# Compact electric forklift, 1 tonne

## Who needs it and why
- Small warehouses and workshops that move and stack pallets in narrow indoor aisles, where a standard truck can't turn.
- One seated driver works it for a whole shift, with many short trips.

## What it is
- A battery-electric counterbalance forklift. Nothing but the forks may reach out under or beside the pallet.

## Targets
- Carry 1,000 kg on pallets 800 mm deep, with the load's centre 400 mm ahead of the fork face.
- Set pallets on rack beams 2.7 m above the floor.
- Pass through a doorway 2.5 m high with the load carried low.
- Outer turning radius: 1.9 m at most.
- Overall width: 1,150 mm at most. Length to the fork face: 2,050 mm at most.
- Lean the load back by at least 5° for travel.
- Mass with battery: 1,900 kg at most, for upper floors and goods lifts.
- Forks adjustable from 300 mm or less to 600 mm or more, measured over their outsides.

## Must fit
- Customers' standard battery: 24 V, 385 Ah, 680 x 310 mm and 600 mm high, 345 kg. It is charged on the truck.
- Existing attachments for fork carriages to ISO 2328 class 2A, 407 mm high.

## Safety
- Overhead protection to ISO 6055.
- A foot brake, and a parking brake that stays on by itself.
- A steering or power fault must bring the truck to a stop.

## Environment
- Dry indoor halls with smooth concrete. The tyres must not mark painted floors.

## Making it
- 300 trucks a year.
- The maker is a small steel fabricator with its own machine shop.
- No dedicated press dies for large panels.

The designer's answer:

## What the load does to the truck

The pallet's centre is 400 mm ahead of the fork face. Carriage and fork shank put that face 147 mm ahead of the front axle, so the load tips the truck with 1,000 x 0.547 = 547 kg·m. At full height, leaning 1° forward, the load moves about 60 mm further out.

Against it stand the battery, 345 x 1.02 = 352 kg·m; two iron weights of about 277 kg together, taken at their front faces, 277 x 1.48 = 410; and the drive unit, 78 x 1.505 = 117. These three alone give 879 kg·m. With the rest of the truck I estimate 2.5 times the load's moment, which leaves about 540 kg on the rear.

The battery therefore stands across the truck under the seat. Under the driver's feet, its 600 mm height would lift the floor above 700 mm, and it would balance less.

## One wheel at the back

The turning radius decides the rear. With a wheelbase of 1,505 mm, a two-wheeled steered axle with a mean lock of 60° turns about a point 869 mm off the centreline, and the tail's corner sweeps 2.02 m. That fails. A single driven wheel that swivels 85° each way brings the point to 132 mm, and the tail sweeps 1.69 m.

A mechanical link from the steering wheel would have to pass the battery, which leaves 60 mm a side inside the chassis, already used by leads and brake cables. I steer by wire instead. A two-channel sensor reads the column, and a gear motor turns the drive unit through 18 and 90 teeth. The controller compares the sensor with the unit's own angle. On a fault, or without current, a spring-applied brake stops the truck. The price is that no mechanical link remains between hand and wheel.

## Three metres of lift under a doorway

The carriage's upper rollers sit about half a metre above the forks. A single fixed mast would thus stand about 3.2 m high for a 2.7 m beam, too tall for the door. I use two nested frames of 120 x 45 mm S355 channel. One central cylinder raises the inner frame by 1,500 mm, and two chains over its sheaves raise the forks by 3,000 mm.

- **Cylinder:** it carries twice the load and carriage plus the inner frame, 2 x 1,135 + 110 = 2,380 kg. On a 50 mm bore that is 23.3 kN / 1,963 mm² = 119 bar, below the 160 bar relief setting.
- **Rod:** 35 mm thick and 1,525 mm free, it buckles at about 66 kN with pinned ends, 2.8 times its load.
- **Chains:** each carries 1,135 x 9.81 / 2 = 5.6 kN against a breaking load of 33 kN, a factor of 5.9.
- **Rails:** with the mast upright, the load's moment about them is 9.81 kN x 0.627 m = 6.15 kN·m. Shared by two rails of 67,400 mm³ each, it gives 46 MPa.

Rollers take this moment on the flanges. Acetal pads inside the roller stubs take side load on the webs. Shims behind each pad absorb the scatter of the welded frames, so the frames need no machining for width.

## Leaning the mast

Two cylinders, 40 mm in bore with 25 mm rods, pull on the mast 420 mm from its pivot line. At full height and 1° forward the load asks 9.81 kN x 0.607 m / 0.42 m / 2 = 7.1 kN of each, or 93 bar on the rod side. They give 6° back and 1° forward.

The mast pivots on the inner ends of the front stub axles. A separate pivot shaft with caps would make the mast easier to remove, but adds a second set of bored seats beside the first. Here the mast's load enters the axle close to the wheel. Each laden front wheel carries about 10.5 kN. The tyre's middle lies 58 mm outside the middle of the side plate, where this bends the 45 mm axle to 68 MPa.

## A chassis around the battery

Two 10 mm side plates, 820 mm over their outsides, are joined by belly plate, bulkheads, deck, dash and a 20 mm drive plate. The bulkheads leave 319 mm for the 310 mm battery, and a bolted angle holds it down. Its plug pulls out of a socket on the rear bulkhead for the charger.

The tail is grey iron in two castings of about 140 kg each. The lower one bridges the drive unit and is hung first, on two spring pins. All the bolts go in from inside the chassis. Slots in the steel take up welding and casting scatter, and a hard 15 mm washer under each M16 bolt spans its slot.

## The driver's place

For strength I allow 1,000 N on the brake pedal, 500 N on the steering wheel's rim and 200 N on a lever. The pedal arms are cranked back above the toe board, to keep shoes off the front wall. At full stroke the middle of the brake pad is 74 mm from it. Whether a safety shoe's toe fits is to be tried, and the arms cranked further back if it doesn't.

The roof has six S355 bars, 10 x 45 mm, with 132 mm between them, inside the 150 mm that ISO 6055 allows.

## Making 300 a year

- **Plate and sheet:** laser-cut, folded and welded. Bends keep an inside radius of at least one thickness, and parts keep to stock thicknesses from 3 to 30 mm. Axle and pivot seats are bored after welding.
- **Weights:** sand-cast with draft from a flat front face, cored, then drilled.
- **Round parts:** turned. Sheaves, pinion, pins and washers are hardened.
- **Front wheels:** ductile iron, with rim, brake drum and hub in one casting.
- **Bought:** battery, drive unit, pump, valve, cylinders, chains, rollers, brakes, seat, non-marking polyurethane tyres, and forks that come type-tested.

## Order of assembly

1. Weld and paint chassis, mast frames, carriage and guard.
2. Fit drive unit, steering motor, controller, pump and both weights, the upper one on its lifting bar.
3. Fit pedals, valve, dash instruments and column.
4. Build the mast, offer it up, and slide the stub axles through chassis and mast. Brakes and front wheels follow.
5. Lower in the battery, then fit floor, hood with seat, guard and knee panel.

## Check against the brief

- **1,000 kg at 400 mm:** forward balance is met by the sums above. Strength and sideways stability with a raised load are to be tested.
- **2.7 m beams:** met; the blades' tops reach 3,045 mm.
- **2.5 m doorway:** met; the mast stands 2,228 mm with the forks 163 mm up.
- **Turning radius:** met, 1.69 m (limit 1.9 m).
- **Width and length:** met, 1,020 mm over the fenders (limit 1,150) and 1,829 mm to the fork face (limit 2,050). The front tyres end 7 mm behind that face, so nothing reaches beside the pallet.
- **Lean back:** met, 6° (at least 5°).
- **Mass:** about 1,680 kg by estimate (limit 1,900); to be weighed.
- **Fork spread:** met, 220 to 700 mm in the latched positions (300 to 600 asked).
- **Battery and charging:** met; whether one charge lasts a whole shift is to be tested.
- **Carriage:** met, with class 2A lips, 407 mm high. Some attachments locate at the upper bar's middle, where a stop bolt for the forks would keep them off, so the bar has a notch there. The stop sits below instead: a bolted piece closes the gap in the lower lip, where the forks lift off, and its bolt's head keeps them from the middle.
- **ISO 6055:** openings met; the headroom, 978 mm above the unloaded seat, and the drop test are still to be checked.
- **Brakes and fault stop:** fitted, with a handbrake lever that locks over centre and so stays on by itself; to be tested.
- **Unmarked floors:** met by the tyre material.
- **300 a year without large press dies:** no such dies are needed, since the panels are laser-cut and folded. The volume isn't shown yet: the shop's hours per truck must be worked out.

I accept these weak spots:

- The pump's 6 l/min lifts the forks at only 0.10 m/s, so full height takes half a minute.
- One degree of forward tilt gives little help when setting a pallet down.
- The deck is welded and the weights are bolted from inside, so work on the drive motor means taking the weights off.
- Removing the mast means drawing the stub axles.
- The roof covers the battery, so exchanging it needs a low jib from the side.
- The lower casting is thin at the crown of its wheel arch and relies on the 59 mm high bridge above. This stays open until its strength in a bump of the tail is calculated; if that falls short, the crown must be thickened.

One I don't accept is a weight that swings. The upper weight's top has no room for threads above its centre of mass, so its two lifting threads lie about 68 mm ahead of it. On plain eyes the casting would tip by about 17°, and 140 kg of iron could swing at whoever hoists it.

It is therefore hoisted only on a lifting bar of S355, 550 x 40 x 20 mm, that bolts to both threads and stays 3 mm clear of the deck's edge. A welded arm carries the bar's eye 68 mm behind them, above the centre of mass. Over the 500 mm between the threads, 1.38 kN bends the bar to 65 MPa. The shop makes one for assembly and one for each fitter who services the trucks. It comes off after the lift, because the seat swings down close above the weight when the hood opens, so the model of the truck doesn't show it. The bar is still to be load-tested, and a first lift just off the floor must show that the weight hangs level.

design.py (build123d, millimetres) builds the pieces and their assembly, and ends with product, the parts list, where each made piece names the folder of its shop programs. Its other words: bodies: what moves as one, the first standing still; joins: how the copies of a body hold; joints: a tree, each at 0 in the pose drawn; stops: copies that meet at the end of a range; loops: pins that close a linkage; couples: gears, screws, belts and cables; followers: pushed along until they touch; rolls: how it runs on the floor; springs: their two ends; cables: drawn only; order: each copy with the way it comes from, and how far; show: about six seconds of the product at work; along: threaded on before the wire is fixed; carries: the load of its use; yearly: how many are made in a year; spec: the ratings, loads, sizes and flows of such a product. Part 1 of 5:

FILE: design.py
"""Three-wheel electric counterbalance forklift, 1 tonne. x is to the driver's right, y forward from the front axle."""
from functools import cache
from itertools import pairwise
from math import atan2, cos, degrees, hypot, radians, sin, tan

from build123d import *


SIDES = (1, -1)
RIGHT, LEFT, FRONT, BACK, UP, DOWN = (1, 0, 0), (-1, 0, 0), (0, 1, 0), (0, -1, 0), (0, 0, 1), (0, 0, -1)
CUT = Mode.SUBTRACT
PITCH = {3: 0.5, 5: 0.8, 6: 1, 8: 1.25, 10: 1.5, 12: 1.75, 16: 2}
CLEAR = {3: 3.4, 5: 5.5, 6: 6.6, 8: 9, 10: 11, 12: 13.5, 16: 17.5}
THIN, SHEET, PLATE, HEAVY, SLAB = 3, 6, 10, 20, 25  # stock thicknesses
SEAT_TIGHT, CUP_TIGHT, PUSH_TIGHT = 0.015, 0.04, 0.1  # interference of bearing seats, of the hubs' cups (P7), and of bushes and plugs
CLINCH_HOLE = 6.4  # for self-clinching nuts M5
GREASE_WAY = 3

# Chassis
HALF, BELLY_Z, DECK_Z, SEAM_Z, CREASE_Z = 410, 110, 800, 444, 285
INSIDE, BELLY_TOP = HALF - PLATE, BELLY_Z + PLATE
TAIL_Y, TOWER_Y, HINGE_Y, WALL_Y = -1480, -1378, -1336, -285
REAR_BULKHEAD_Y, FRONT_BULKHEAD_Y = -1190, -861  # the battery stands between them
DASH_CORNER, DASH_SLOPE, KNEE_LEAN, SILL_SLOPE, TOE_SLOPE = (0, -420, 940), 18, 5.5, 5, 10
DASH_LONG, DASH_LIP, CHEEK_HIGH = (WALL_Y - DASH_CORNER[1]) / cos(radians(DASH_SLOPE)), 40, 484
DASH = Location(DASH_CORNER, (DASH_SLOPE, 0, 0))  # z = 0 is the dash's top
KNEE = Location(DASH_CORNER, (KNEE_LEAN, 0, 0))  # y = 0 is the face toward the driver
SILL = Location((KNEE * Pos(0, 0, -CHEEK_HIGH)).position, (SILL_SLOPE, 0, 0))  # z = 0 is the top of sill and floor
SILL_X, SILL_T, SILL_Y, FLOOR_Y = 370, 12, (-840, -66), (-476, -67)
TOE = Location((SILL * Pos(0, SILL_Y[1], 0)).position, (TOE_SLOPE, 0, 0))
TOE_LONG = (WALL_Y - SHEET - TOE.position.Y - SHEET * sin(radians(TOE_SLOPE))) / cos(radians(TOE_SLOPE))
FLOOR_SCREWS = [(s * 353, y) for s in SIDES for y in (-410, -115)]
FLOOR_RIB, FLOOR_RIB_Y = (660, SHEET, 35), (-95, -270, -445)
PANEL_SCREW_Y, GROMMET_Y, GROMMET_D = (-540, -800), -703, 18
KNEE_HIGH, KNEE_SCREW_Y, KNEE_SCREW_Z = 200, 20, (-75, -180)
TREAD_PITCH, TREAD_LUG = 52, (26, 3, 1.5)
HOOD_T, HOOD_FRONT, HOOD_SKIRT_Z, HOOD_OPEN, PANEL_Z = 4, -851, 762, 99, 352
HINGE_X, HINGE_Z, HINGE_SCREW = 205, DECK_Z + 8, (24, 20)
VENT_SIZE, VENT_PITCH, VENT_Y = (140, 12), 30, -1040  # the battery's gas leaves under the seat
CATCH_AT, CATCH_OPEN, CATCH_REACH = (250, HOOD_FRONT + 9, 735), 16, 41  # pivot, swing and keeper's height of the hood latch
CATCH_SCREWS = [(x, z) for z in (CATCH_REACH, 12, -35) for x in (-18, 18)]
STAY_FOOT, STAY_HEAD, STAY_RISE, STAY_OUT, STAY_TRAVEL = (-1250, 535), (-1241, 778), 11, 385, 150  # gas spring of the hood
STAY_X = HOOD_T + STAY_RISE - SILL_X
STOP_BAR, STOP_BAR_OFF, GUIDE_Z = (250, 40), 10, 540
BATTERY = ((-340, 340), (-1175, -865), (BELLY_TOP, 720))
CLAMP_LONG, CLAMP_LEG, CLAMP_T, CLAMP_BOLTS = 480, 60, 8, [(x, BATTERY[2][1] + 38) for x in (-180, 0, 180)]
POLE_X, POLE_Y, POLE_LEAD_Z, POLE_LEAD_D = 300, BATTERY[1][0] + 60, 774, 12
CONNECTOR_AT, CONNECTOR_SIZE, CONNECTOR_LAP, CONNECTOR_BOLT_Z = (290, REAR_BULKHEAD_Y, 480), (70, 33, 108), 34, (18, 53)  # the battery's socket, mouth up
CONNECTOR_LONG, CONNECTOR_POLES = 2 * CONNECTOR_SIZE[2] - CONNECTOR_LAP, [CONNECTOR_AT[0] + s * CONNECTOR_SIZE[0] / 4 for s in SIDES]
LEAD_NOTCH = (80, 40)  # open at the top, so that leads and plug lift out with the battery
PUMP_Y, PUMP_BOLTS = -640, [(x, y) for x in (-150, 150) for y in (-100, 100)]
CONTROLLER_Z, CONTROLLER_BOLTS = 620, [(x, z) for x in (-160, 160) for z in (-100, 100)]
CONVERTER_AT, CONVERTER_BOLT_X = (90, WALL_Y - SHEET, 625), (-30, 30)
HORN_AT, EMERGENCY_AT = (-200, 700), (-290, -150)
RESERVOIR_AT, RESERVOIR_BOLT_X, FEED_HOLE = (-260, WALL_Y - SHEET, 590), (-35, 35), (-190, 500)
PASS_D, PASS_X, PASS_Z, HOSE_HOLE, TOE_HOSES = 60, 360, 230, (0, 285), (262, 106)  # ways for leads and hoses
DROP_D, DROP_X, DROP_Y = 42, 320, -1250  # leads go down through the drive plate
TOE_SCREWS = [(217, 104), (275, 62)]
DRAFT = 1.2

# Counterweights: rows of height, y at the corners, y in the middle
LOWER_ROWS = [(BELLY_Z, -1530, -1640), (CREASE_Z, -1558, -1682), (SEAM_Z, -1558, -1682)]
UPPER_ROWS = [(SEAM_Z + 4, -1558, -1682), (630, -1545, -1655), (DECK_Z, -1515, -1572)]
WEIGHT_WALL, ARCH_W, ARCH_Z = 48, 245, 238
WEIGHT_BOLTS = [(s * 345, z) for z in (135, 420, 476, 772) for s in SIDES]
WEIGHT_PINS, WEIGHT_PIN_D, WEIGHT_PIN_DEEP = [(s * 295, z) for z in (415, 770) for s in SIDES], 20, 35  # each weight hangs on two
WEIGHT_PLAY, SOLID_HALF, BRIDGE_Z, BRIDGE_R, EYE_AT = 4, 185, 385, 110, [(s * 230, -1555) for s in SIDES]
WEIGHT_WASHER = (17, 32, 15)
PLUG_AT = [(s * 250, -1503) for s in SIDES]

# Front wheels
TYRE_D, TYRE_W, RIM_D, WHEEL_X = 280, 90, 190, 418
AXLE_Z, AXLE_D, AXLE_END_X, FLANGE_D, AXLE_BOLT_R = TYRE_D / 2, 45, 333, 110, 42.5
AXLE_BOLTS = [p.position for a in (-27, 27) for p in PolarLocations(AXLE_BOLT_R, 2, a)]
NOSE_Z, SPIGOT_D = 100, AXLE_D - 0.05
BEARING, HUB_BEARING = (35, 72, 18.25, 17, 15), (30, 62, 17.25, 16, 14)  # taper roller bearings 30207 and 30206: bore, outside, width, cone, cup
SEAL_Z, SEAL_W, BEARING_Z, HUB_BEARING_Z = 14, 8, 23, 56  # from the wheel's inner face
HUB_D, HUB_Z, CAP_T, CAP_DEEP = 100, 84, 5, 10
DRUM_D, DRUM_DEEP, WEB_Z, RIM_LEAD = 160, 36, (40, 54), 14  # the lead centres the tyre for pressing
CONE_Z, LOCK_D, TONGUED_T, TAB_T = WHEEL_X + HUB_BEARING_Z + HUB_BEARING[2], 42, 3, 1.25  # a tongued washer takes the cone's drag, and a tab washer MB5 locks the nut
NUT_THREAD, NUT_D, NUT_T, NUT_Z = 25, 38, 7, CONE_Z + TONGUED_T + TAB_T  # slotted shaft nut KM5, M25 x 1.5, sets the bearings' play
NUT_RELIEF = (CONE_Z - 4.5, CONE_Z - 0.5)
KEYWAY_W, KEYWAY_DEEP, CAP_RECESS = 6, 3, 3  # for the tongues of both washers; room for the spindle's tip
CAP_SCREWS, WHEEL_BOLTS = ([p.position for p in PolarLocations(r, 3, 90)] for r in (43, 66))
BRAKE_PORT_R, BRAKE_CABLE_AT, PIPE_X, PIPE_HOLE = 68, (-26, AXLE_Z + 64), 370, 26
FENDER_R, FENDER_T, FENDER_W, FENDER_ARC = 170, 4, 100, (92, 96)
HUBS = [Rot(0, 0, a) * Pos(0, 0, AXLE_Z) * Plane.YZ.location for a in (0, 180)]  # z runs outward from the truck's middle

# Drive and steering
DRIVE_Y, DRIVE_TYRE_D, DRIVE_RIM_D, STEER = -1505, 260, 170, 85
DRIVE_PLATE_Z, TONGUE_R, POCKET_R, MOTOR_D = 330, 146, 150, 148
DRIVE_PILOT, STEER_PILOT, MOTOR_HIGH = 150, 40, 270  # bored in one set-up, they fix the gears' centre distance
DRIVE_BOLTS = [p.position for p in PolarLocations(92, 6)]
MODULE, GEAR_TEETH, PINION_TEETH, BACKLASH, GEAR_Z, GEAR_T, GEAR_BORE = 3, 90, 18, 0.3, 285, 15, 212
GEAR_BOLT_R, STOP_PIN_D, STOP_PIN_HOLE, STOP_SLOT_W = 118, 12, 11.97, 16
GEAR_BOLTS = [p.position for p in PolarLocations(GEAR_BOLT_R, 6)]
PINION_Y = DRIVE_Y + MODULE * (GEAR_TEETH + PINION_TEETH) / 2
PINION_BORE, PINION_T, KEY_W, KEY_TO = 18, 20, 6, 11.8  # keyway to DIN 6885
SKIRT_R, SKIRT_T, SKIRT_Z, COVER_R = 145.5, 5, 269, 132  # guard of the steering gears
COVER_Z, COVER_SCREWS = SKIRT_Z - 2 * THIN, [(y, SKIRT_Z + 16) for y in (-1440, -1230)]
STEER_BOLTS = [(x, y) for x in (-48, 48) for y in (-30, 30)]

# Controls
DRIVER_X, COLUMN_LEAN, COLUMN_D, COLUMN_BORE, COLUMN_Z, SHAFT_D, SHAFT_TOP, WHEEL_PIN_Z = -65, 15, 38, 30, (-25, 185), 20, 232, 212
BRACKET_HALF, BRACKET_EAR, BRACKET_DEEP, BRACKET_Z = 65, 108, 70, (-80, -15)
BRACKET_SCREWS = [(x, z) for x in (-96, 96) for z in (-27, -68)]
COLUMN_SET = -37
COLUMN = KNEE * Location((DRIVER_X, COLUMN_SET, BRACKET_Z[1] + SHEET / 2), (COLUMN_LEAN - KNEE_LEAN, 0, 0))
STALK_Z, STALK_LEAD_X, LEAD_HOLE = 132, 42, 14
BUSH_RIM, COLLAR_T, COLUMN_SHIM, WAVE_HIGH, SENSOR_SCREW_Z, SENSOR_HOLE = 3, 10, 0.5, 0.9, 7, 5.1
SHAFT_FOOT, WHEEL_HUB_Z = COLUMN_Z[0] - BUSH_RIM - COLLAR_T, COLUMN_Z[1] + BUSH_RIM + COLUMN_SHIM + WAVE_HIGH
GATE_AT, GATE_SIZE, GATE_SCREWS = (244, 71), (96, 100), [(x, y) for x in (-40, 40) for y in (-42, 42)]
LEVER_X, LEVER_PIVOT, LEVER_LEAN, LEVER_SWING, LEVER_D = (222, 266), (-336, 892), 13, 15, 12
LEVER_FOOT, LEVER_KNEE, LEVER_TOP, LEVER_BEND, LEVER_BEND_R, LEVER_THREAD = 15, 90, 150, 22, 30, 15
LEVERS = [Location((x, *LEVER_PIVOT), (LEVER_LEAN, 0, 0)) for x in LEVER_X]
VALVE_PORTS = [(GATE_AT[0] + x, LEVER_PIVOT[0] + y, 720) for x, y in ((-26, -18), (-26, 18), (0, 0), (26, -18), (26, 18))]  # pump, tank, lift, tilt, tilt
VALVE_BOLTS = [(GATE_AT[0] + x, 815) for x in (-25, 25)]
INSTRUMENTS = {"Key switch": (-300, 60, 22), "Charge gauge": (-232, 72, 52), "Light switch": (0, 65, 12), "Pilot lamp": (160, 42, 10)}  # x, y, hole
PEDAL_X, PEDAL_PIVOT, PEDAL_LEAN, PEDAL_SWING, PEDAL_LONG, PEDAL_HALF, PEDAL_T = (190, 70), (-430, 380), 14, (18, 25), 125, 11, 8
PEDAL_HEAD, PEDAL_CRANK = 50, 38
PEDAL_NOSE, PEDAL_NOSE_R, PEDAL_PIN_D, PEDAL_LUG_T = (24, 45), 14, 10, 12
PAD_R, PAD_T, PAD_W, PAD_ARC, PAD_FACING, PAD_RIBS = 60, 3, 60, 64, 140, 11
PLUNGER_Y, PLUNGER_Z = PEDAL_PIVOT[0] + PEDAL_NOSE[0] + PEDAL_NOSE_R, PEDAL_PIVOT[1] + PEDAL_NOSE[1] - 5
SPRING_D, SPRING_WIRE, SPRING_COILS, SPRING_FITTED, SPRING_FREE, SPRING_SEAT = 30, 3, 4, 44, 58, 12  # 40 to 60 N at the accelerator
PUSH_EYE, PUSH_PIN_D, PUSH_CLEVIS, PUSH_LONG = (18, 45), 8, 48, 125  # the brake's push rod swings between a pin and a ball
MASTER_AT = (PEDAL_X[1], PEDAL_PIVOT[0] + PUSH_EYE[0], PEDAL_PIVOT[1] + PUSH_EYE[1])
MASTER_D, MASTER_BORE, MASTER_BOLT_X, MASTER_INLET, MASTER_OUTLET = 32, 16, (-27, 27), 150, 170
FOOT_SWITCH_AT, FOOT_SWITCH_SCREW_Y = (130, -150), (-25, 25)
HANDBRAKE_PIVOT, HANDBRAKE_SWING, HANDBRAKE_SCREWS = (389, -918, 720), 60, [(-880, 600), (-900, 670)]
HANDBRAKE_CABLE_Y = (-952, -978)
SEAT_BOLTS = [(DRIVER_X + x, y) for x in (-135, 135) for y in (-1215, -900)]
SEAT_BACK, SEAT_BACK_BOLTS, SEAT_PIVOT = Location((DRIVER_X, -1275, 915), (6, 0, 0)), [(-115, 82), (115, 82), (0, 325)], (-1214, 860)

# Overhead guard
GUARD_X, GUARD_Z, TUBE, TUBE_WALL, TUBE_R = 375, 1935, (30, 50), 3, 4
POST_Y, POST_LEAN, GUARD_BEND_R = -1430, 11, 150
FOOT_SIZE, FOOT_T, FOOT_BOLTS = (58, 100), 8, [(x, y) for x in (-15, 15) for y in (-39, 39)]
FEET = [*(Pos(s * GUARD_X, POST_Y, DECK_Z) for s in SIDES), *(DASH * Pos(s * GUARD_X, DASH_LONG / 2, 0) for s in SIDES)]
POST = Location((DASH * Pos(0, DASH_LONG / 2, 4)).position, (POST_LEAN, 0, 0))  # z runs up the front post
POST_LONG = (GUARD_Z - POST.position.Z) / cos(radians(POST_LEAN))
GUARD_INSIDE, GUARD_UNDER = GUARD_X - TUBE[0] / 2, GUARD_Z - TUBE[1] / 2
ROOF_REAR, ROOF_NOSE, ROOF_Z, ROOF_HIGH, ROOF_RAKE, ROOF_STRAP_Y = -1440, -480, 1900, 45, 18, (-1200, -960, -720)
ROOF_T, ROOF_STRAP_T, CABLE_TIE_Z = 10, 8, (1824, 1840)
ROOF_BAR_X = [(GUARD_INSIDE - ROOF_T / 2) * k / 5 for k in (-5, -3, -1, 1, 3, 5)]
TAIL_LAMP_X, TAIL_LAMP_Z, TAIL_SCREW_X, TAIL_LEAD_Z, LEAD_D = 238, 1878, (-90, 90), 1790, 10
TAB_HOLE, LAMP_TAB_UP, LAMP_LEAD_UP, SIGNAL_UP, SIGNAL_SCREWS = 68, 841, 780, 685, (-35, 35)
LAMP_TABS = [Pos(s * GUARD_X, 0, 0) * Pos((POST * Pos(0, TUBE[1] / 2, LAMP_TAB_UP)).position) for s in SIDES]
MIRROR_TAB = Location((GUARD_INSIDE, -495, ROOF_Z - SHEET), (0, 0, 90))

# Mast
RAIL_Y, RAIL_DEEP, RAIL_FLANGE, RAIL_WALL, OUTER_X, INNER_X = -80, 120, 45, 12, 290, 240
RAIL_REAR, RAIL_FRONT = RAIL_Y - RAIL_DEEP / 2, RAIL_Y + RAIL_DEEP / 2
OUTER_Z, INNER_Z, LIFT, TILT = (150, 2210), (232, 2190), (-75, 1425), (-1, 6)
TIE_Y, TIE_HALF, TIE_HIGH, TIE_R, TIE_Z = -205, 275, 110, 12, (OUTER_Z[0], 560, 1985)
TIE_FRONT = TIE_Y + HEAVY
STOP_BOLT_Y, STOP_BOLT_Z = (-24, 24), 2190
ROLLER, ROLLER_COLLAR, ROLLER_SHIM = (40, 95.5, 28), 5, 1  # the roller's face stands 4 off the web, room for the weldments' scatter
MAST_ROLLER_Z, CARRIAGE_ROLLER_Z, INNER_TIE_Z = (285, 695), (355, 695), 380
STUB_HOLE, STUB_SPIGOT, STUB_SEAT, STUB_LONG = 25, 6, 6.5, ROLLER_COLLAR + ROLLER_SHIM + ROLLER[2] - 1  # a fillet weld of 4 runs round the collar
THRUST_D, THRUST_DEEP, THRUST_PLAY = 28.2, 15, 0.3  # a pad in each stub takes the side load
THRUST_PROUD = OUTER_X - RAIL_WALL - THRUST_PLAY - INNER_X - STUB_LONG
THRUST_SHIM = (20, 28, 3)  # 0 to 6 mm of shims behind each pad set the side play; the pack is drawn as one ring
BOSS_D, BOSS_LONG, BUSH_D, BUSH_LONG, PIVOT_SHIM, JOURNAL_D = 70, 62, 50, 40, 2, AXLE_D - 0.2
BOSS_SPIGOT, BOSS_FLOOR, BOSS_STEP, BOSS_NIPPLE_Z = (40, 15), 6, BOSS_LONG - BUSH_LONG, 14
RAM_Y, RAM_D, RAM_BORE, RAM_ROD_D, RAM_TOP, RAM_SPIGOT_D = -100, 60, 50, 35, 2105, 30
SOCKET_D, SOCKET_Z, SOCKET_DEEP = 64, (2185, 2220), 20
SHELF_Z, BRACKET_BOLTS = 1925, [(x, z) for x in (-52, 52) for z in (2000, 2076)]
SHEAVE_AT, SHEAVE_D, SHEAVE_ROOT_D, SHEAVE_W, SHEAVE_GROOVE, SHEAVE_BEARING = (-45, 2131), 100, 82, 26, 19, (25, 52, 20.6)
HANGER_X, SHEAVE_AXLE_D = 28, 30
CHAIN_X, CHAIN_R, CHAIN_PITCH = 49, 47, 12.7  # leaf chain LH0834 to ISO 4347
CLIP_GROOVE = {8: 6, 20: 19, 25: 23.9}  # grooves to DIN 6799 on 8, and to DIN 471
ANCHOR_Z = 325
ANCHORS = [(s * CHAIN_X, SHEAVE_AT[0] + dy, z) for dy, z in ((-CHAIN_R, SHELF_Z), (CHAIN_R, ANCHOR_Z)) for s in SIDES]
TILT_X, TILT_REAR, TILT_FRONT, TILT_PIN_D, EYE_W, TILT_SHELF_Z = 335, (-350, 492), (-5, 570), 20, 30, 615  # one cylinder a side
CLEVIS_GAP, TILT_PORTS = EYE_W / 2 + 1, (50, 190)
CLEVIS_X = [s * TILT_X + k * (CLEVIS_GAP + PLATE / 2) for s in SIDES for k in (-s, s)]
TILT_PIN_GRIP = 2 * (CLEVIS_GAP + PLATE) + 0.8
TILT_RISE = degrees(atan2(TILT_FRONT[1] - TILT_REAR[1], TILT_FRONT[0] - TILT_REAR[0]))

# Carriage and forks: ISO 2328 class 2A, 407 high, lips of 16 x 13 with flanks of 20 degrees, notches of 16, fork drop 76
BAR_Y, BAR_HALF, BAR_HIGH, BAR_Z, LIP = (85, 115), 350, 100, (239, 646), (16, 13)
FLANK, FLANK_R, REMOVAL_W = 20, 1, 110
NOTCH_X, NOTCH, UPRIGHT_X = [60 * k for k in range(-5, 6)], (16, 12), 190
FORK_X, FORK_W, FORK_T, FORK_LONG, FORK_Z = 240, 100, 32, 800, BAR_Z[0] - 76
HEEL_R, TAPER_LONG, TIP_T, TIP_R = 25, 400, 12, 25
HOOK_DEEP, HOOK_HIGH, HOOK_TOE, HOOK_GAP = 35, 58, 12, LIP[0] + 0.8
LOWER_HOOK_HIGH, LOWER_HOOK_PLAY = 18, 1
LATCH_Y, LATCH_D, LATCH_THREAD, LATCH_PIN_D, LATCH_LIFT = -15, 20, 26, 14, 10  # sprung pin in a body M20 x 1.5
HOOP_T, HOOP_W, HOOP_Z, HOOP_R, HOOP_RAIL_Z, SLAT_X = 8, 40, (260, 1022), 50, 808, (-250, -85, 85, 250)
HOOP_BOLT_Z = (BAR_Z[0] + BAR_HIGH / 2, BAR_Z[1] - BAR_HIGH / 2)


def yz(frame, y, z):
    """A point of a slanted frame, as seen from the side."""
    return tuple((frame * Pos(0, y, z)).position)[1:]


def at(point, way=UP):
    """The place whose z points this way."""
    return Plane(point, z_dir=way).location


def outline(*corners, mode=Mode.ADD):
    """A polygon in the open sketch; a corner's third number is its radius."""
    face = Face(Wire.make_polygon([c[:2] for c in corners]))
    for x, y, r in (c for c in corners if len(c) == 3):
        face = face.fillet_2d(r, [face.vertices().sort_by_distance((x, y, 0))[0]])
    add(face, mode=mode)


def folded(t, r, *path):
    """The section of a bent sheet in the open sketch. The metal lies left of the path; r is the inside radius."""
    ways = [(Vector(b) - Vector(a)).normalized() for a, b in pairwise(path)]
    near, far = [], []
    for (x, y), u, v in zip(path, ways[:1] + ways, ways + ways[-1:]):
        side, turn = Vector(-(u + v).Y, (u + v).X) * t / (1 + u.dot(v)), round(u.cross(v).Z, 6)
        radii = [(r + t,), (r,)][::1 if turn > 0 else -1] if turn else [(), ()]
        near.append((x, y, *radii[0]))
        far.append((x + side.X, y + side.Y, *radii[1]))
    outline(*near, *far[::-1])


def block(xs, ys, zs, r=0, mode=Mode.ADD):
    """A box between these limits, with its edges rounded by r."""
    box = Solid.make_box(*(abs(b - a) for a, b in (xs, ys, zs)), Plane((min(xs), min(ys), min(zs))))
    add(box.fillet(r, box.edges()) if r else box, mode=mode)

def rods(points, way, d, long, mode=Mode.ADD):
    add([Solid.make_cylinder(d / 2, long, Plane(p, z_dir=way)) for p in points], mode=mode)


def drill(points, way, d, deep):
    rods(points, way, d, deep, CUT)


def tap(points, way, d, deep):
    """Blind threads, with the tap drill three pitches deeper."""
    drill(points, way, d, deep)
    drill(points, way, d - PITCH[d], deep + 3 * PITCH[d])


def circles(points, d, mode=CUT):
    with Locations(*points):
        Circle(d / 2, mode=mode)


def turned(*profile, place=Location(), mode=Mode.ADD):
    """Revolves corners of diameter and height about z."""
    with BuildSketch(Plane.XZ) as section:
        outline(*[(c[0] / 2, *c[1:]) for c in profile])
    add(place * Solid.revolve(section.sketch.face(), 360, Axis.Z), mode=mode)

def swept_slot(frame, pivot, leans, half, zs):
    """Middle and length of the slot that a swinging bar needs in a plate of this frame."""
    p = (frame.inverse() * Pos(0, *pivot)).position
    angles = [radians(frame.orientation.X - lean) for lean in leans]
    ends = [p.Y + (z - p.Z) * tan(a) + s * half / cos(a) for a in angles for z in zs for s in SIDES]
    return (min(ends) + max(ends)) / 2, max(ends) - min(ends)


def tilt_length(angle):
    """From pin to pin of a tilt cylinder, with the mast tilted back by this angle."""
    y, z = yz(Location((0, 0, AXLE_Z), (angle, 0, 0)), TILT_FRONT[0], TILT_FRONT[1] - AXLE_Z)
    return hypot(y - TILT_REAR[0], z - TILT_REAR[1])


def make_flat(x, y, z):
    """A plain plate or bar, centred on z."""
    with BuildPart() as flat:
        Box(x, y, z, align=(Align.CENTER, Align.CENTER, Align.MIN))
    return flat.part


# Chassis

def make_side_plate():
    tower_foot = SILL.position.Z + (TOWER_Y - SILL.position.Y) * tan(radians(SILL_SLOPE))
    with BuildPart() as plate:
        with BuildSketch(Plane.YZ):
            outline(*[(y, z) for z, y, _ in LOWER_ROWS], (TAIL_Y, SEAM_Z), (TAIL_Y, DECK_Z), (TOWER_Y, DECK_Z, 6), (TOWER_Y, tower_foot, 150),
                    (*yz(SILL, 0, 0), 10), (*yz(DASH, 0, 0), 14), (*yz(DASH, DASH_LONG, 0), 14), (-190, 475, 10), (0, 318, 10),
                    (65, 200, 40), (65, NOSE_Z, 40), (-70, NOSE_Z, 30), (-110, BELLY_Z, 30))
            circles([(0, AXLE_Z)], AXLE_D)
            circles([(p.X, AXLE_Z + p.Y) for p in AXLE_BOLTS], CLEAR[10])
            with Locations((0, AXLE_Z + BRAKE_PORT_R + 2)):  # for the brake's pipe, bleed screw and cable
                RectangleRounded(66, 22, 5, mode=CUT)
            circles([yz(KNEE, KNEE_SCREW_Y, z) for z in KNEE_SCREW_Z], CLEAR[5])
        extrude(amount=PLATE / 2, both=True)
    return plate.part


def make_belly_plate():
    with BuildPart() as plate:
        block((-INSIDE, INSIDE), (REAR_BULKHEAD_Y + PLATE, WALL_Y - SHEET), (0, PLATE))
        drill([(x, PUMP_Y + y, 0) for x, y in PUMP_BOLTS], UP, 8, PLATE)
    return plate.part


def make_rear_bulkhead():
    """Backs the battery, and parts it from the switchgear up to the hood"""
    shoulder, top, half = DRIVE_PLATE_Z + HEAVY, DECK_Z - HOOD_T, SILL_X - HOOD_T - 1
    with BuildPart() as plate:
        with BuildSketch(Plane.XZ):
            outline((-INSIDE, BELLY_Z), (INSIDE, BELLY_Z), (INSIDE, shoulder), (half, shoulder), (half, top, 10), (-half, top, 10), (-half, shoulder), (-INSIDE, shoulder))
            circles([(s * PASS_X, PASS_Z) for s in SIDES], PASS_D)
            with Locations((CONNECTOR_AT[0], top)):
                RectangleRounded(LEAD_NOTCH[0], 2 * LEAD_NOTCH[1], 10, mode=CUT)
            circles([(CONNECTOR_AT[0], CONNECTOR_AT[2] + z) for z in CONNECTOR_BOLT_Z], 6)
            circles([(x, CONTROLLER_Z + z) for x, z in CONTROLLER_BOLTS], 8)
            circles(CLAMP_BOLTS, 10)
        extrude(amount=-PLATE)
    return plate.part


def make_battery_clamp():
    """An angle that holds the battery down"""
    with BuildPart() as clamp:
        with BuildSketch(Plane.YZ):
            outline((0, 0), (CLAMP_LEG, 0), (CLAMP_LEG, CLAMP_T), (CLAMP_T, CLAMP_T), (CLAMP_T, CLAMP_LEG), (0, CLAMP_LEG))
        extrude(amount=CLAMP_LONG / 2, both=True)
        drill([(x, 0, z - BATTERY[2][1]) for x, z in CLAMP_BOLTS], FRONT, CLEAR[10], CLAMP_T)
    return clamp.part


def make_front_bulkhead():
    with BuildPart() as plate:
        block((-INSIDE, INSIDE), (0, PLATE), (BELLY_TOP, PANEL_Z))
        drill([(s * PASS_X, 0, PASS_Z) for s in SIDES], FRONT, PASS_D, PLATE)
    return plate.part


def make_weight_plate():
    """Its slots take up the welded frame's scatter"""
    with BuildPart() as plate:
        with BuildSketch(Plane.XZ):
            outline((200, BELLY_Z), (INSIDE, BELLY_Z), (INSIDE, DECK_Z - PLATE), (200, DECK_Z - PLATE))
            for points, d in ((WEIGHT_BOLTS, CLEAR[16]), (WEIGHT_PINS, WEIGHT_PIN_D + 1)):
                with Locations(*points[::2]):
                    SlotCenterToCenter(WEIGHT_PLAY, d, mode=CUT)
        extrude(amount=PLATE / 2, both=True)
    return plate.part


def make_drive_plate():
    rear, front = TAIL_Y + PLATE - DRIVE_Y, REAR_BULKHEAD_Y - DRIVE_Y
    reach = STEER - degrees((STOP_SLOT_W - STOP_PIN_D) / 2 / GEAR_BOLT_R)
    with BuildPart() as plate:
        with BuildSketch():
            outline((-INSIDE, front), (-INSIDE, rear), (-TONGUE_R, rear, 12), (-TONGUE_R, 0), (TONGUE_R, 0), (TONGUE_R, rear, 12), (INSIDE, rear), (INSIDE, front))
            Circle(TONGUE_R)
            Circle(DRIVE_PILOT / 2, mode=CUT)
            SlotArc(Edge.make_circle(GEAR_BOLT_R, start_angle=270 - reach, end_angle=270 + reach), STOP_SLOT_W, mode=CUT)  # its ends stop the steering
            circles(DRIVE_BOLTS, CLEAR[10])
            circles([(0, PINION_Y - DRIVE_Y)], STEER_PILOT)
            circles([(s * DROP_X, DROP_Y - DRIVE_Y) for s in SIDES], DROP_D)
            circles([(x, PINION_Y - DRIVE_Y + y) for x, y in STEER_BOLTS], 8)
        extrude(amount=HEAVY)
    return plate.part


def make_slot_lid():
    """Shuts the stop pin's slot from above"""
    with BuildPart() as lid:
        with BuildSketch():
            SlotArc(Edge.make_circle(GEAR_BOLT_R, start_angle=270 - STEER, end_angle=270 + STEER), STOP_SLOT_W + 10)
        extrude(amount=THIN)
    return lid.part


def make_gear_skirt():
    with BuildPart() as skirt:
        with BuildSketch(Plane.XY.offset(SKIRT_Z)):
            for r, mode in ((SKIRT_R, Mode.ADD), (SKIRT_R - SKIRT_T, CUT)):
                with Locations((0, DRIVE_Y)):
                    Circle(r, mode=mode)
                    Rectangle(2 * r, REAR_BULKHEAD_Y - DRIVE_Y, align=(Align.CENTER, Align.MIN), mode=mode)
        extrude(amount=DRIVE_PLATE_Z - SKIRT_Z)
        drill([(SKIRT_R, y, z) for y, z in COVER_SCREWS], LEFT, 5, 2 * SKIRT_R)
    return skirt.part


def make_gear_cover():
    """Shuts the skirt under the pinion"""
    x, top = SKIRT_R + THIN, COVER_SCREWS[0][1] + 10
    with BuildPart() as cover:
        with BuildSketch(Plane.XZ.offset(1 - REAR_BULKHEAD_Y)):
            folded(THIN, THIN, (-x, top), (-x, COVER_Z), (x, COVER_Z), (x, top))
        extrude(amount=REAR_BULKHEAD_Y - DRIVE_Y - 10)
        drill([(0, DRIVE_Y, COVER_Z)], UP, 2 * COVER_R, THIN)
        drill([(x, y, z) for y, z in COVER_SCREWS], LEFT, CLEAR[5], 2 * x)
    return cover.part


def make_deck():
    step, front = SILL_X - THIN - 1, HINGE_Y - 2
    with BuildPart() as deck:
        with BuildSketch():
            outline((-INSIDE, TAIL_Y), (INSIDE, TAIL_Y), (INSIDE, TOWER_Y), (step, TOWER_Y), (step, front), (-step, front), (-step, TOWER_Y), (-INSIDE, TOWER_Y))
            circles([(s * GUARD_X + x, POST_Y + y) for s in SIDES for x, y in FOOT_BOLTS], 8)
            circles([(s * GUARD_X, POST_Y) for s in SIDES], LEAD_HOLE)  # lamp leads
            circles([(s * HINGE_X + k * HINGE_SCREW[0], HINGE_Y - HINGE_SCREW[1]) for s in SIDES for k in SIDES], 5)
        extrude(amount=-PLATE)
    return deck.part


def make_dash():
    """Lip, top and front wall in one."""
    with BuildPart() as dash:
        with BuildSketch(Plane.YZ):
            folded(SHEET, 8, (WALL_Y, BELLY_Z), yz(DASH, DASH_LONG, 0), yz(DASH, 0, 0), yz(KNEE, 0, -DASH_LIP))
        extrude(amount=INSIDE, both=True)
        with BuildSketch(Plane(DASH)):
            with Locations(GATE_AT):
                RectangleRounded(62, 66, 5)
            circles([(GATE_AT[0] + x, GATE_AT[1] + y) for x, y in GATE_SCREWS], 5, Mode.ADD)
            circles([(s * GUARD_X + x, DASH_LONG / 2 + y) for s in SIDES for x, y in FOOT_BOLTS], CLEAR[8], Mode.ADD)
            circles([(s * GUARD_X, DASH_LONG / 2) for s in SIDES], LEAD_HOLE, Mode.ADD)  # lamp leads
            for x, y, d in INSTRUMENTS.values():
                circles([(x, y)], d + 0.5, Mode.ADD)
        extrude(amount=-SHEET, mode=CUT)
        with BuildSketch(Plane.XZ.offset(-WALL_Y)):
            with Locations(*[(s * TILT_X, 515) for s in SIDES]):
                RectangleRounded(66, 90, 12)
            circles([HOSE_HOLE], PASS_D, Mode.ADD)
            circles([(s * PIPE_X, AXLE_Z + BRAKE_PORT_R) for s in SIDES], PIPE_HOLE, Mode.ADD)
            circles(VALVE_BOLTS, CLEAR[10], Mode.ADD)
            circles([MASTER_AT[::2]], MASTER_D + 1, Mode.ADD)
            circles([FEED_HOLE], LEAD_HOLE, Mode.ADD)
            circles([(RESERVOIR_AT[0] + x, RESERVOIR_AT[2]) for x in RESERVOIR_BOLT_X], CLEAR[6], Mode.ADD)
            circles([(CONVERTER_AT[0] + x, CONVERTER_AT[2]) for x in CONVERTER_BOLT_X], CLEAR[6], Mode.ADD)
            circles([HORN_AT, (PEDAL_X[0], PLUNGER_Z), *[(MASTER_AT[0] + x, MASTER_AT[2]) for x in MASTER_BOLT_X]], CLEAR[8], Mode.ADD)
        extrude(amount=SHEET, mode=CUT)
        with Locations(KNEE * Pos(DRIVER_X, 0, 0)):
            block((-BRACKET_EAR, BRACKET_EAR), (0, SHEET), (BRACKET_Z[0], 1 - DASH_LIP))
            drill([(x, 0, z) for x, z in BRACKET_SCREWS], FRONT, 6, SHEET)
    return dash.part


def make_axle_arm():
    with BuildPart() as arm:
        with BuildSketch(Plane.YZ):
            outline((WALL_Y, BELLY_Z + 10 - AXLE_Z), (-110, BELLY_Z + 10 - AXLE_Z, 30), (-66, NOSE_Z - AXLE_Z, 30), (53, NOSE_Z - AXLE_Z, 20), (53, 53, 20), (WALL_Y, 53))
            Circle(AXLE_D / 2, mode=CUT)
            circles(AXLE_BOLTS, 10)
        extrude(amount=SLAB / 2, both=True)
    return arm.part


def make_clevis_plate():
    y, z = TILT_REAR
    with BuildPart() as plate:
        with BuildSketch(Plane.YZ):
            outline((y - 27, z), (y - 27, 400, 10), (WALL_Y - SHEET, 370), (WALL_Y - SHEET, 462), (y + 27, 462, 6), (y + 27, z))
            circles([TILT_REAR], 54, Mode.ADD)
            circles([TILT_REAR], TILT_PIN_D + 0.3)
        extrude(amount=PLATE / 2, both=True)
    return plate.part


def make_toe_board():
    notch = (TILT_REAR[0] - 27 - TOE.position.Y - SHEET * sin(radians(TOE_SLOPE))) / cos(radians(TOE_SLOPE))
    with BuildPart() as board:
        block((-INSIDE, INSIDE), (0, TOE_LONG), (-SHEET, 0))
        for x, swing in zip(PEDAL_X, PEDAL_SWING):  # the slot's ends stop the pedal
            middle, long = swept_slot(TOE, PEDAL_PIVOT, (-PEDAL_LEAN, -PEDAL_LEAN - swing), PEDAL_HALF, (0, -SHEET))
            block((x - 6, x + 6), (middle - long / 2, middle + long / 2), (-SHEET, 0), mode=CUT)
        for s in SIDES:
            block((s * TILT_X - CLEVIS_GAP - PLATE, s * TILT_X + CLEVIS_GAP + PLATE), (notch, TOE_LONG), (-SHEET, 0), mode=CUT)
        drill([(*TOE_HOSES, 0)], DOWN, PASS_D, SHEET)  # hoses
        drill([(x, y, 0) for x, y in TOE_SCREWS], DOWN, 6, SHEET)  # for the clips of the leads beneath, which are left out
    return board.part


def make_pedal_lug():
    """Its strap takes the plunger's thrust back to the front wall"""
    (y, z), wall = PEDAL_PIVOT, WALL_Y - SHEET
    with BuildPart() as lug:
        with BuildSketch(Plane.YZ):
            outline(yz(TOE, 2, -SHEET), (y - 16, z + 10, 20), (y - 16, z - 20, 12), (wall, z - 20), (wall, z + 15), (y + 6, z + 15, 6), yz(TOE, 14, -SHEET))
            circles([PEDAL_PIVOT], 8)
        extrude(amount=PEDAL_LUG_T)
    return lug.part


def make_sill():
    half = (INSIDE - SILL_X) / 2
    with BuildPart() as sill:
        block((-half, half), SILL_Y, (-SILL_T / 2, SILL_T / 2))
        drill([(0, GROMMET_Y, SILL_T / 2)], DOWN, GROMMET_D, SILL_T)
        tap([(-half, y, 0) for y in PANEL_SCREW_Y], RIGHT, 6, 12)
    return sill.part


def make_floor_ledge():
    with BuildPart() as ledge:
        block((FLOOR_SCREWS[0][0] - SILL_X, SILL_X - FLOOR_SCREWS[0][0]), FLOOR_Y, (-SHEET, 0))
        drill([(0, y, 0) for _, y in FLOOR_SCREWS[:2]], DOWN, 6, SHEET)
    return ledge.part


def make_fender():
    with BuildPart() as fender:
        with BuildSketch(Plane.XZ):
            with Locations((FENDER_R + FENDER_T / 2, 0)):
                Rectangle(FENDER_T, FENDER_W)
        revolve(axis=Axis.Z, revolution_arc=FENDER_ARC[1])
    return fender.part


# Counterweights, cast with the flat front face on the parting

def tail_shape(rows, half, inset=0, ruled=False):
    """All that lies ahead of the curved tail."""
    with BuildPart() as shape:
        for z, corner, middle in rows:
            with BuildSketch(Plane.XY.offset(z)):
                with BuildLine():
                    ThreePointArc((-half, corner + inset), (0, middle + inset), (half, corner + inset))
                    Polyline((half, corner + inset), (half, TAIL_Y + 80), (-half, TAIL_Y + 80), (-half, corner + inset))
                make_face()
        loft(ruled=ruled)
    return shape.part


def drafted(half, zs, r=0):
    """A block that narrows rearward from the parting."""
    with BuildPart() as shape:
        with BuildSketch(Plane.XZ.offset(-TAIL_Y)):
            outline(*[(x, z, r) if r else (x, z) for x, z in ((-half, zs[0]), (half, zs[0]), (half, zs[1]), (-half, zs[1]))])
        extrude(amount=220, taper=DRAFT)
    return shape.part


def well(r, y, zs):
    """An upright round room that widens toward the parting."""
    with BuildPart() as shape:
        with BuildSketch(Plane.XY.offset(zs[0])):
            outline((-r - 2, TAIL_Y), (-r + 1, y - r, r - 5), (r - 1, y - r, r - 5), (r + 2, TAIL_Y))
        extrude(amount=zs[1] - zs[0])
    return shape.part


def hollow(rows, half, start):
    """A room inside a weight, from x = start to its right wall and open to the front"""
    zs, end = (rows[0][0] + WEIGHT_WALL, rows[-1][0] - WEIGHT_WALL), half - WEIGHT_WALL
    with BuildPart() as room:
        add(tail_shape(rows, half, WEIGHT_WALL))
        add(Pos((start + end) / 2, 0, 0) * drafted((end - start) / 2, zs, 12), mode=Mode.INTERSECT)
        fillet(room.faces().sort_by(Axis.Y)[0].edges(), 6)
    return room.part


@cache
def lower_mould():
    """The outside of the lower weight, and the room of its cores. It is solid round the drive, and bridges it above the drive plate."""
    with BuildPart() as weight:
        add(tail_shape(LOWER_ROWS, INSIDE, ruled=True))
        add(drafted(INSIDE - WEIGHT_PLAY, (BELLY_Z, SEAM_Z)), mode=Mode.INTERSECT)
        with BuildSketch(Plane.XZ.offset(-TAIL_Y)):
            with Locations((0, ARCH_Z - ARCH_W / 2)):
                Circle(ARCH_W / 2 - 3)
        extrude(amount=220, taper=-DRAFT, mode=CUT)
    with BuildPart() as room:
        add(hollow(LOWER_ROWS, INSIDE, SOLID_HALF))
        mirror(about=Plane.YZ)
        add([well(POCKET_R, DRIVE_Y, (BELLY_Z, BRIDGE_Z)), well(BRIDGE_R, DRIVE_Y, (BRIDGE_Z, SEAM_Z))])
    return weight.part, room.part


def on_top(points, z):
    """Places on a weight's drafted top."""
    return [Location((x, y, z - (TAIL_Y - y) * tan(radians(DRAFT))), (DRAFT, 0, 0)) for x, y in points]


def make_lower_weight():
    outside, room = lower_mould()
    with BuildPart() as weight:
        add(outside)
        add(room, mode=CUT)
        tap([(x, TAIL_Y, z) for x, z in WEIGHT_BOLTS[:4]], BACK, 16, 30)
        drill([(x, TAIL_Y, z) for x, z in WEIGHT_PINS[:2]], BACK, WEIGHT_PIN_D, WEIGHT_PIN_DEEP)
        with Locations(*on_top(EYE_AT, SEAM_Z)):  # for lifting eyes
            tap([(0, 0, 0)], DOWN, 12, 24)
    return weight.part


@cache
def upper_mould():
    with BuildPart() as weight:
        add(tail_shape(UPPER_ROWS, HALF))
        add(drafted(HALF, (UPPER_ROWS[0][0], DECK_Z)), mode=Mode.INTERSECT)
        skin = weight.faces().sort_by(Axis.Y)[0]
        fillet(skin.edges().sort_by(Axis.Z)[1:], 12)
    return weight.part, hollow(UPPER_ROWS, HALF, WEIGHT_WALL - HALF) + well(MOTOR_D / 2 + 12, DRIVE_Y + 2, (SEAM_Z, SEAM_Z + 100))


PLUGS = on_top(PLUG_AT, DECK_Z)


def make_upper_weight():
    outside, room = upper_mould()
    with BuildPart() as weight:
        add(outside)
        add(room, mode=CUT)
        tap([(x, TAIL_Y, z) for x, z in WEIGHT_BOLTS[4:]], BACK, 16, 30)
        drill([(x, TAIL_Y, z) for x, z in WEIGHT_PINS[2:]], BACK, WEIGHT_PIN_D, WEIGHT_PIN_DEEP)
        with Locations(*PLUGS):  # for the lifting bar, never for plain eyes: they lie ahead of the centre of mass
            tap([(0, 0, 0)], DOWN, 10, 20)
    return weight.part


def make_weight_washer():
    return make_ring(*WEIGHT_WASHER)

# Covers

def make_battery_panel():
    with BuildPart() as panel:
        with BuildSketch(Plane.XY.offset(PANEL_Z)):
            folded(THIN, THIN, (SILL_X, TOWER_Y + 1), (SILL_X, HOOD_FRONT), (-SILL_X, HOOD_FRONT), (-SILL_X, TOWER_Y + 1))
        extrude(amount=DECK_Z - 1 - PANEL_Z)
        with BuildSketch(Plane.YZ):
            outline((HINGE_Y - 2, HOOD_SKIRT_Z), (HOOD_FRONT, HOOD_SKIRT_Z), (HOOD_FRONT, DECK_Z), (HINGE_Y - 2, DECK_Z))
            with Locations((-1037, HOOD_SKIRT_Z)):
                SlotOverall(130, 26, rotation=90)
            circles([yz(SILL, y, -SILL_T / 2) for y in PANEL_SCREW_Y], CLEAR[6], Mode.ADD)
        extrude(amount=SILL_X, both=True, mode=CUT)
        drill([(SILL_X, y, z) for y, z in HANDBRAKE_SCREWS], LEFT, CLEAR[8], THIN)
        drill([(-SILL_X, *STAY_FOOT)], RIGHT, CLEAR[6], THIN)
        drill([(CATCH_AT[0] + x, HOOD_FRONT, CATCH_AT[2] + z) for x, z in CATCH_SCREWS[2:]], BACK, CLINCH_HOLE, THIN)
    return panel.part


def make_hood():
    zone = 2 * HOOD_T
    with BuildPart() as hood:
        with BuildSketch(Plane.XZ.offset(zone - HOOD_FRONT + 2)):
            folded(HOOD_T, HOOD_T, (SILL_X, HOOD_SKIRT_Z), (SILL_X, DECK_Z), (-SILL_X, DECK_Z), (-SILL_X, HOOD_SKIRT_Z))
        extrude(amount=HOOD_FRONT - zone - HINGE_Y - 4)
        with BuildSketch(Plane.YZ):
            folded(HOOD_T, HOOD_T, (HOOD_FRONT, HOOD_SKIRT_Z), (HOOD_FRONT, DECK_Z), (HOOD_FRONT - 3 * zone, DECK_Z))
        extrude(amount=SILL_X - zone - 2, both=True)
        for s in SIDES:  # the skirts close the corners
            block((s * SILL_X, s * (SILL_X - HOOD_T)), (HOOD_FRONT - 3 * zone, HOOD_FRONT), (HOOD_SKIRT_Z, DECK_Z - zone - 2))
        block((HOOD_T + 1 - SILL_X, SILL_X - HOOD_T - 1), (HOOD_FRONT - HOOD_T, HOOD_FRONT), (HOOD_SKIRT_Z, DECK_Z - zone - 2))
        drill([(x, y, DECK_Z) for x, y in SEAT_BOLTS], DOWN, CLEAR[8], HOOD_T)
        drill([(-SILL_X, *STAY_HEAD)], RIGHT, CLEAR[6], HOOD_T)
        drill([(s * HINGE_X + k * HINGE_SCREW[0], HINGE_Y + HINGE_SCREW[1], DECK_Z) for s in SIDES for k in SIDES], DOWN, CLINCH_HOLE, HOOD_T)
        drill([(CATCH_AT[0] + x, HOOD_FRONT, CATCH_AT[2] + z) for x, z in CATCH_SCREWS[:2]], BACK, CLINCH_HOLE, HOOD_T)
        with BuildSketch(Plane.XY.offset(DECK_Z)):
            with Locations((DRIVER_X, VENT_Y)), GridLocations(VENT_PITCH, 0, 6, 1):
                SlotOverall(*VENT_SIZE, rotation=90)
        extrude(amount=-HOOD_T, mode=CUT)
    return hood.part


def tread_lugs():
    """x, y and angle of each lug of the floor."""
    grid = [((i - 6) * TREAD_PITCH, sum(FLOOR_Y) / 2 + (j - 3) * TREAD_PITCH, 45 * (-1) ** (i + j)) for i in range(13) for j in range(7)]
    return [(x, y, a) for x, y, a in grid if abs(x - FOOT_SWITCH_AT[0]) > 60 or abs(y - FOOT_SWITCH_AT[1]) > 65]


def make_floor():
    """Tread plate; its lugs are embossed"""
    long, wide, high = TREAD_LUG
    with BuildPart() as lug:
        with BuildSketch():
            Rectangle(long + 2 * high, wide + 2 * high)
        extrude(amount=high, taper=45)
    with BuildPart() as floor:
        block((1 - SILL_X, SILL_X - 1), FLOOR_Y, (-THIN, 0))
        for z, mode in ((0, Mode.ADD), (-THIN, CUT)):
            with Locations(*[Location((x, y, z), (0, 0, a)) for x, y, a in tread_lugs()]):
                add(lug.part, mode=mode)
        drill([(x, y, 0) for x, y in FLOOR_SCREWS], DOWN, CLEAR[6], THIN)
        drill([(FOOT_SWITCH_AT[0], FOOT_SWITCH_AT[1] + y, 0) for y in FOOT_SWITCH_SCREW_Y], DOWN, CLEAR[6], THIN)
        drill([(*FOOT_SWITCH_AT, 0)], DOWN, LEAD_HOLE, THIN)
    return floor.part


def make_floor_rib():
    return make_flat(*FLOOR_RIB)


def make_knee_panel():
    with BuildPart() as panel:
        with BuildSketch(Plane.XY.offset(-KNEE_HIGH)):
            folded(THIN, THIN, (-INSIDE, 2 * KNEE_SCREW_Y), (-INSIDE, 0), (INSIDE, 0), (INSIDE, 2 * KNEE_SCREW_Y))
        extrude(amount=KNEE_HIGH - DASH_LIP - 1)
        drill([(INSIDE, KNEE_SCREW_Y, z) for z in KNEE_SCREW_Z], LEFT, CLINCH_HOLE, 2 * INSIDE)
        block((DRIVER_X - BRACKET_EAR - 1, DRIVER_X + BRACKET_EAR + 1), (0, THIN), (BRACKET_Z[0] - 1, 0), mode=CUT)
        drill([(EMERGENCY_AT[0], 0, EMERGENCY_AT[1])], FRONT, 22.3, THIN)
    return panel.part


# Running gear

def spindle():
    """The stub axle from its tip to its flange: thread, two sliding seats for the cones, and the seal's land."""
    large, small, seat, tip = BEARING[0] - 0.02, HUB_BEARING[0] - 0.02, WHEEL_X + BEARING_Z, NUT_Z + NUT_T + 1.5
    return [(NUT_THREAD - 2, tip), (NUT_THREAD, tip - 1), (NUT_THREAD, NUT_RELIEF[0]), (small - 2, NUT_RELIEF[0]), (small, NUT_RELIEF[0] - 1), (small, seat + 28), (large, seat + 20),
            (large, seat), (AXLE_D - 1, seat), (AXLE_D, seat - 1), (AXLE_D, HALF + PLATE)]


def journal():
    """From its inner end to its flange: the mast's pivot, and the spigot in the chassis."""
    return [(AXLE_D - 2, AXLE_END_X), (JOURNAL_D, AXLE_END_X + 1), (JOURNAL_D, INSIDE - SLAB), (SPIGOT_D, INSIDE - SLAB + 1), (SPIGOT_D, HALF), (FLANGE_D, HALF)]


def make_stub_axle():
    tip = spindle()[0][1]
    with BuildPart() as axle:
        turned((0, AXLE_END_X), *journal(), (FLANGE_D, HALF + PLATE), *spindle()[::-1], (0, tip))
        turned(*[(d, z) for d, zs in ((NUT_THREAD - 2.4, NUT_RELIEF), (NUT_THREAD, NUT_RELIEF[::-1])) for z in zs], mode=CUT)
        with BuildSketch(Plane.XZ.offset(-NUT_THREAD / 2)):  # keyway
            SlotCenterPoint((0, tip), (0, NUT_RELIEF[1]), KEYWAY_W)
        extrude(amount=KEYWAY_DEEP, mode=CUT)
        drill([(p.X, p.Y, HALF) for p in AXLE_BOLTS], UP, CLEAR[10], PLATE)
    return axle.part


def wheel_dishes():
    """Cuts the cast hollows between rim and hub, on both sides of the web."""
    turned((HUB_D - 2, TYRE_W + 5), (HUB_D + 1, WEB_Z[1], 6), (RIM_D - 30, WEB_Z[1], 6), (RIM_D - 24, TYRE_W + 5), mode=CUT)
    turned((HUB_D - 9, -5), (HUB_D - 3, WEB_Z[0], 5), (DRUM_D - 8, WEB_Z[0], 5), (DRUM_D - 5, -5), mode=CUT)


def hub_bores():
    """The cups' seats, each from its mouth inward."""
    large, small, back = BEARING[1] - CUP_TIGHT, HUB_BEARING[1] - CUP_TIGHT, BEARING_Z + BEARING[2]
    return ([(large + 2, SEAL_Z), (large, SEAL_Z + 1), (large, back), (BEARING[1] - 9, back), (HUB_BEARING[1] - 7, back + 7), (HUB_BEARING[1] - 7, HUB_BEARING_Z)],
            [(small + 2, HUB_Z), (small, HUB_Z - 1), (small, HUB_BEARING_Z)])


def make_front_wheel():
    """Rim for the press-on tyre, brake drum and hub in one."""
    inner, outer = hub_bores()
    with BuildPart() as wheel:
        turned((DRUM_D, 0), (RIM_D - 2, 0), (RIM_D - 2, RIM_LEAD), (RIM_D, RIM_LEAD + 2), (RIM_D, TYRE_W), (HUB_D + 20, TYRE_W), (HUB_D + 20, HUB_Z), *outer, *inner[::-1],
               (HUB_D + 20, SEAL_Z), (HUB_D + 20, DRUM_DEEP), (DRUM_D, DRUM_DEEP))
        wheel_dishes()
        tap([(p.X, p.Y, HUB_Z) for p in CAP_SCREWS], DOWN, 5, 12)
        drill([(p.X, p.Y, WEB_Z[1]) for p in WHEEL_BOLTS], DOWN, 8, WEB_Z[1] - WEB_Z[0])  # bolts shut these holes, through which the linings are checked
    return wheel.part


def make_hub_cap():
    d = HUB_BEARING[1]
    with BuildPart() as cap:
        turned((0, CAP_RECESS), (d - 9, CAP_RECESS), (d - 9, -CAP_DEEP), (d - 0.2, -CAP_DEEP), (d - 0.2, 0), (HUB_D - 3, 0), (HUB_D - 3, CAP_T - 1), (HUB_D - 5, CAP_T), (0, CAP_T))
        drill(CAP_SCREWS, UP, CLEAR[5], CAP_T)
    return cap.part


def gear_outline(teeth):
    """Involute teeth of 20 degrees in the open sketch, one of them on +x."""
    pitch_r, alpha = MODULE * teeth / 2, radians(20)
    base, root, tip = pitch_r * cos(alpha), pitch_r - 1.25 * MODULE, pitch_r + MODULE
    polar = lambda r, a: Vector(r, 0).rotate(Axis.Z, a)

    def half_angle(r):
        roll = max((r / base) ** 2 - 1, 0) ** 0.5
        return 90 / teeth + degrees(tan(alpha) - alpha - roll + atan2(roll, 1) - BACKLASH / 4 / pitch_r)

    start = max(base, root)
    radii, edges = (start, (2 * start + tip) / 3, tip), []
    for k in range(teeth):
        a = 360 * k / teeth
        up, down = ([polar(r, a + s * half_angle(r)) for r in radii] for s in (-1, 1))
        foot, heel, following = (polar(root, b) for b in (a - half_angle(root), a + half_angle(root), a + 360 / teeth - half_angle(root)))
        edges += [Edge.make_three_point_arc(*up), Edge.make_line(up[2], down[2]), Edge.make_three_point_arc(*down), Edge.make_line(heel, following)]
        if start > root:
            edges += [Edge.make_line(foot, up[0]), Edge.make_line(down[0], heel)]
    add(Face(Wire(edges)))


def make_ring_gear():
    with BuildPart() as gear:
        with BuildSketch():
            gear_outline(GEAR_TEETH)
            Circle(GEAR_BORE / 2, mode=CUT)
            circles(GEAR_BOLTS, CLEAR[8])
            circles([(0, -GEAR_BOLT_R)], STOP_PIN_HOLE)
        extrude(amount=GEAR_T)
    return gear.part


def make_pinion():
    with BuildPart() as pinion:
        with BuildSketch():
            gear_outline(PINION_TEETH)
            Circle(PINION_BORE / 2, mode=CUT)
            Rectangle(KEY_TO, KEY_W, align=(Align.MIN, Align.CENTER), mode=CUT)
        extrude(amount=PINION_T)
    return pinion.part


# Controls

def make_column_bracket():
    h, ear = BRACKET_HALF, BRACKET_EAR
    with BuildPart() as bracket:
        with BuildSketch(Plane.XY.offset(BRACKET_Z[0])):
            folded(SHEET, SHEET, (-ear, -SHEET), (-h, -SHEET), (-h, -BRACKET_DEEP), (h, -BRACKET_DEEP), (h, -SHEET), (ear, -SHEET))
        extrude(amount=BRACKET_Z[1] - BRACKET_Z[0])
        drill([(x, 0, z) for x, z in BRACKET_SCREWS], BACK, CLEAR[6], SHEET)
    return bracket.part


def make_column_plate():
    slant = radians(COLUMN_LEAN - KNEE_LEAN)
    with BuildPart() as plate:
        with BuildSketch():
            outline((-BRACKET_HALF, -1), (-BRACKET_HALF, -BRACKET_DEEP, 2 * SHEET), (BRACKET_HALF, -BRACKET_DEEP, 2 * SHEET), (BRACKET_HALF, -1))
            with Locations((0, COLUMN_SET)):
                SlotOverall((COLUMN_D + 0.1) / cos(slant) + SHEET * tan(slant), COLUMN_D + 0.1, rotation=90, mode=CUT)
            circles([(STALK_LEAD_X, COLUMN_SET)], LEAD_HOLE)
        extrude(amount=SHEET)
    return plate.part


def make_ring(bore, d, long):
    """A length of tube, a plain bush, washer or bearing ring."""
    with BuildPart() as ring:
        rods([(0, 0, 0)], UP, d, long)
        drill([(0, 0, 0)], UP, bore, long)
    return ring.part
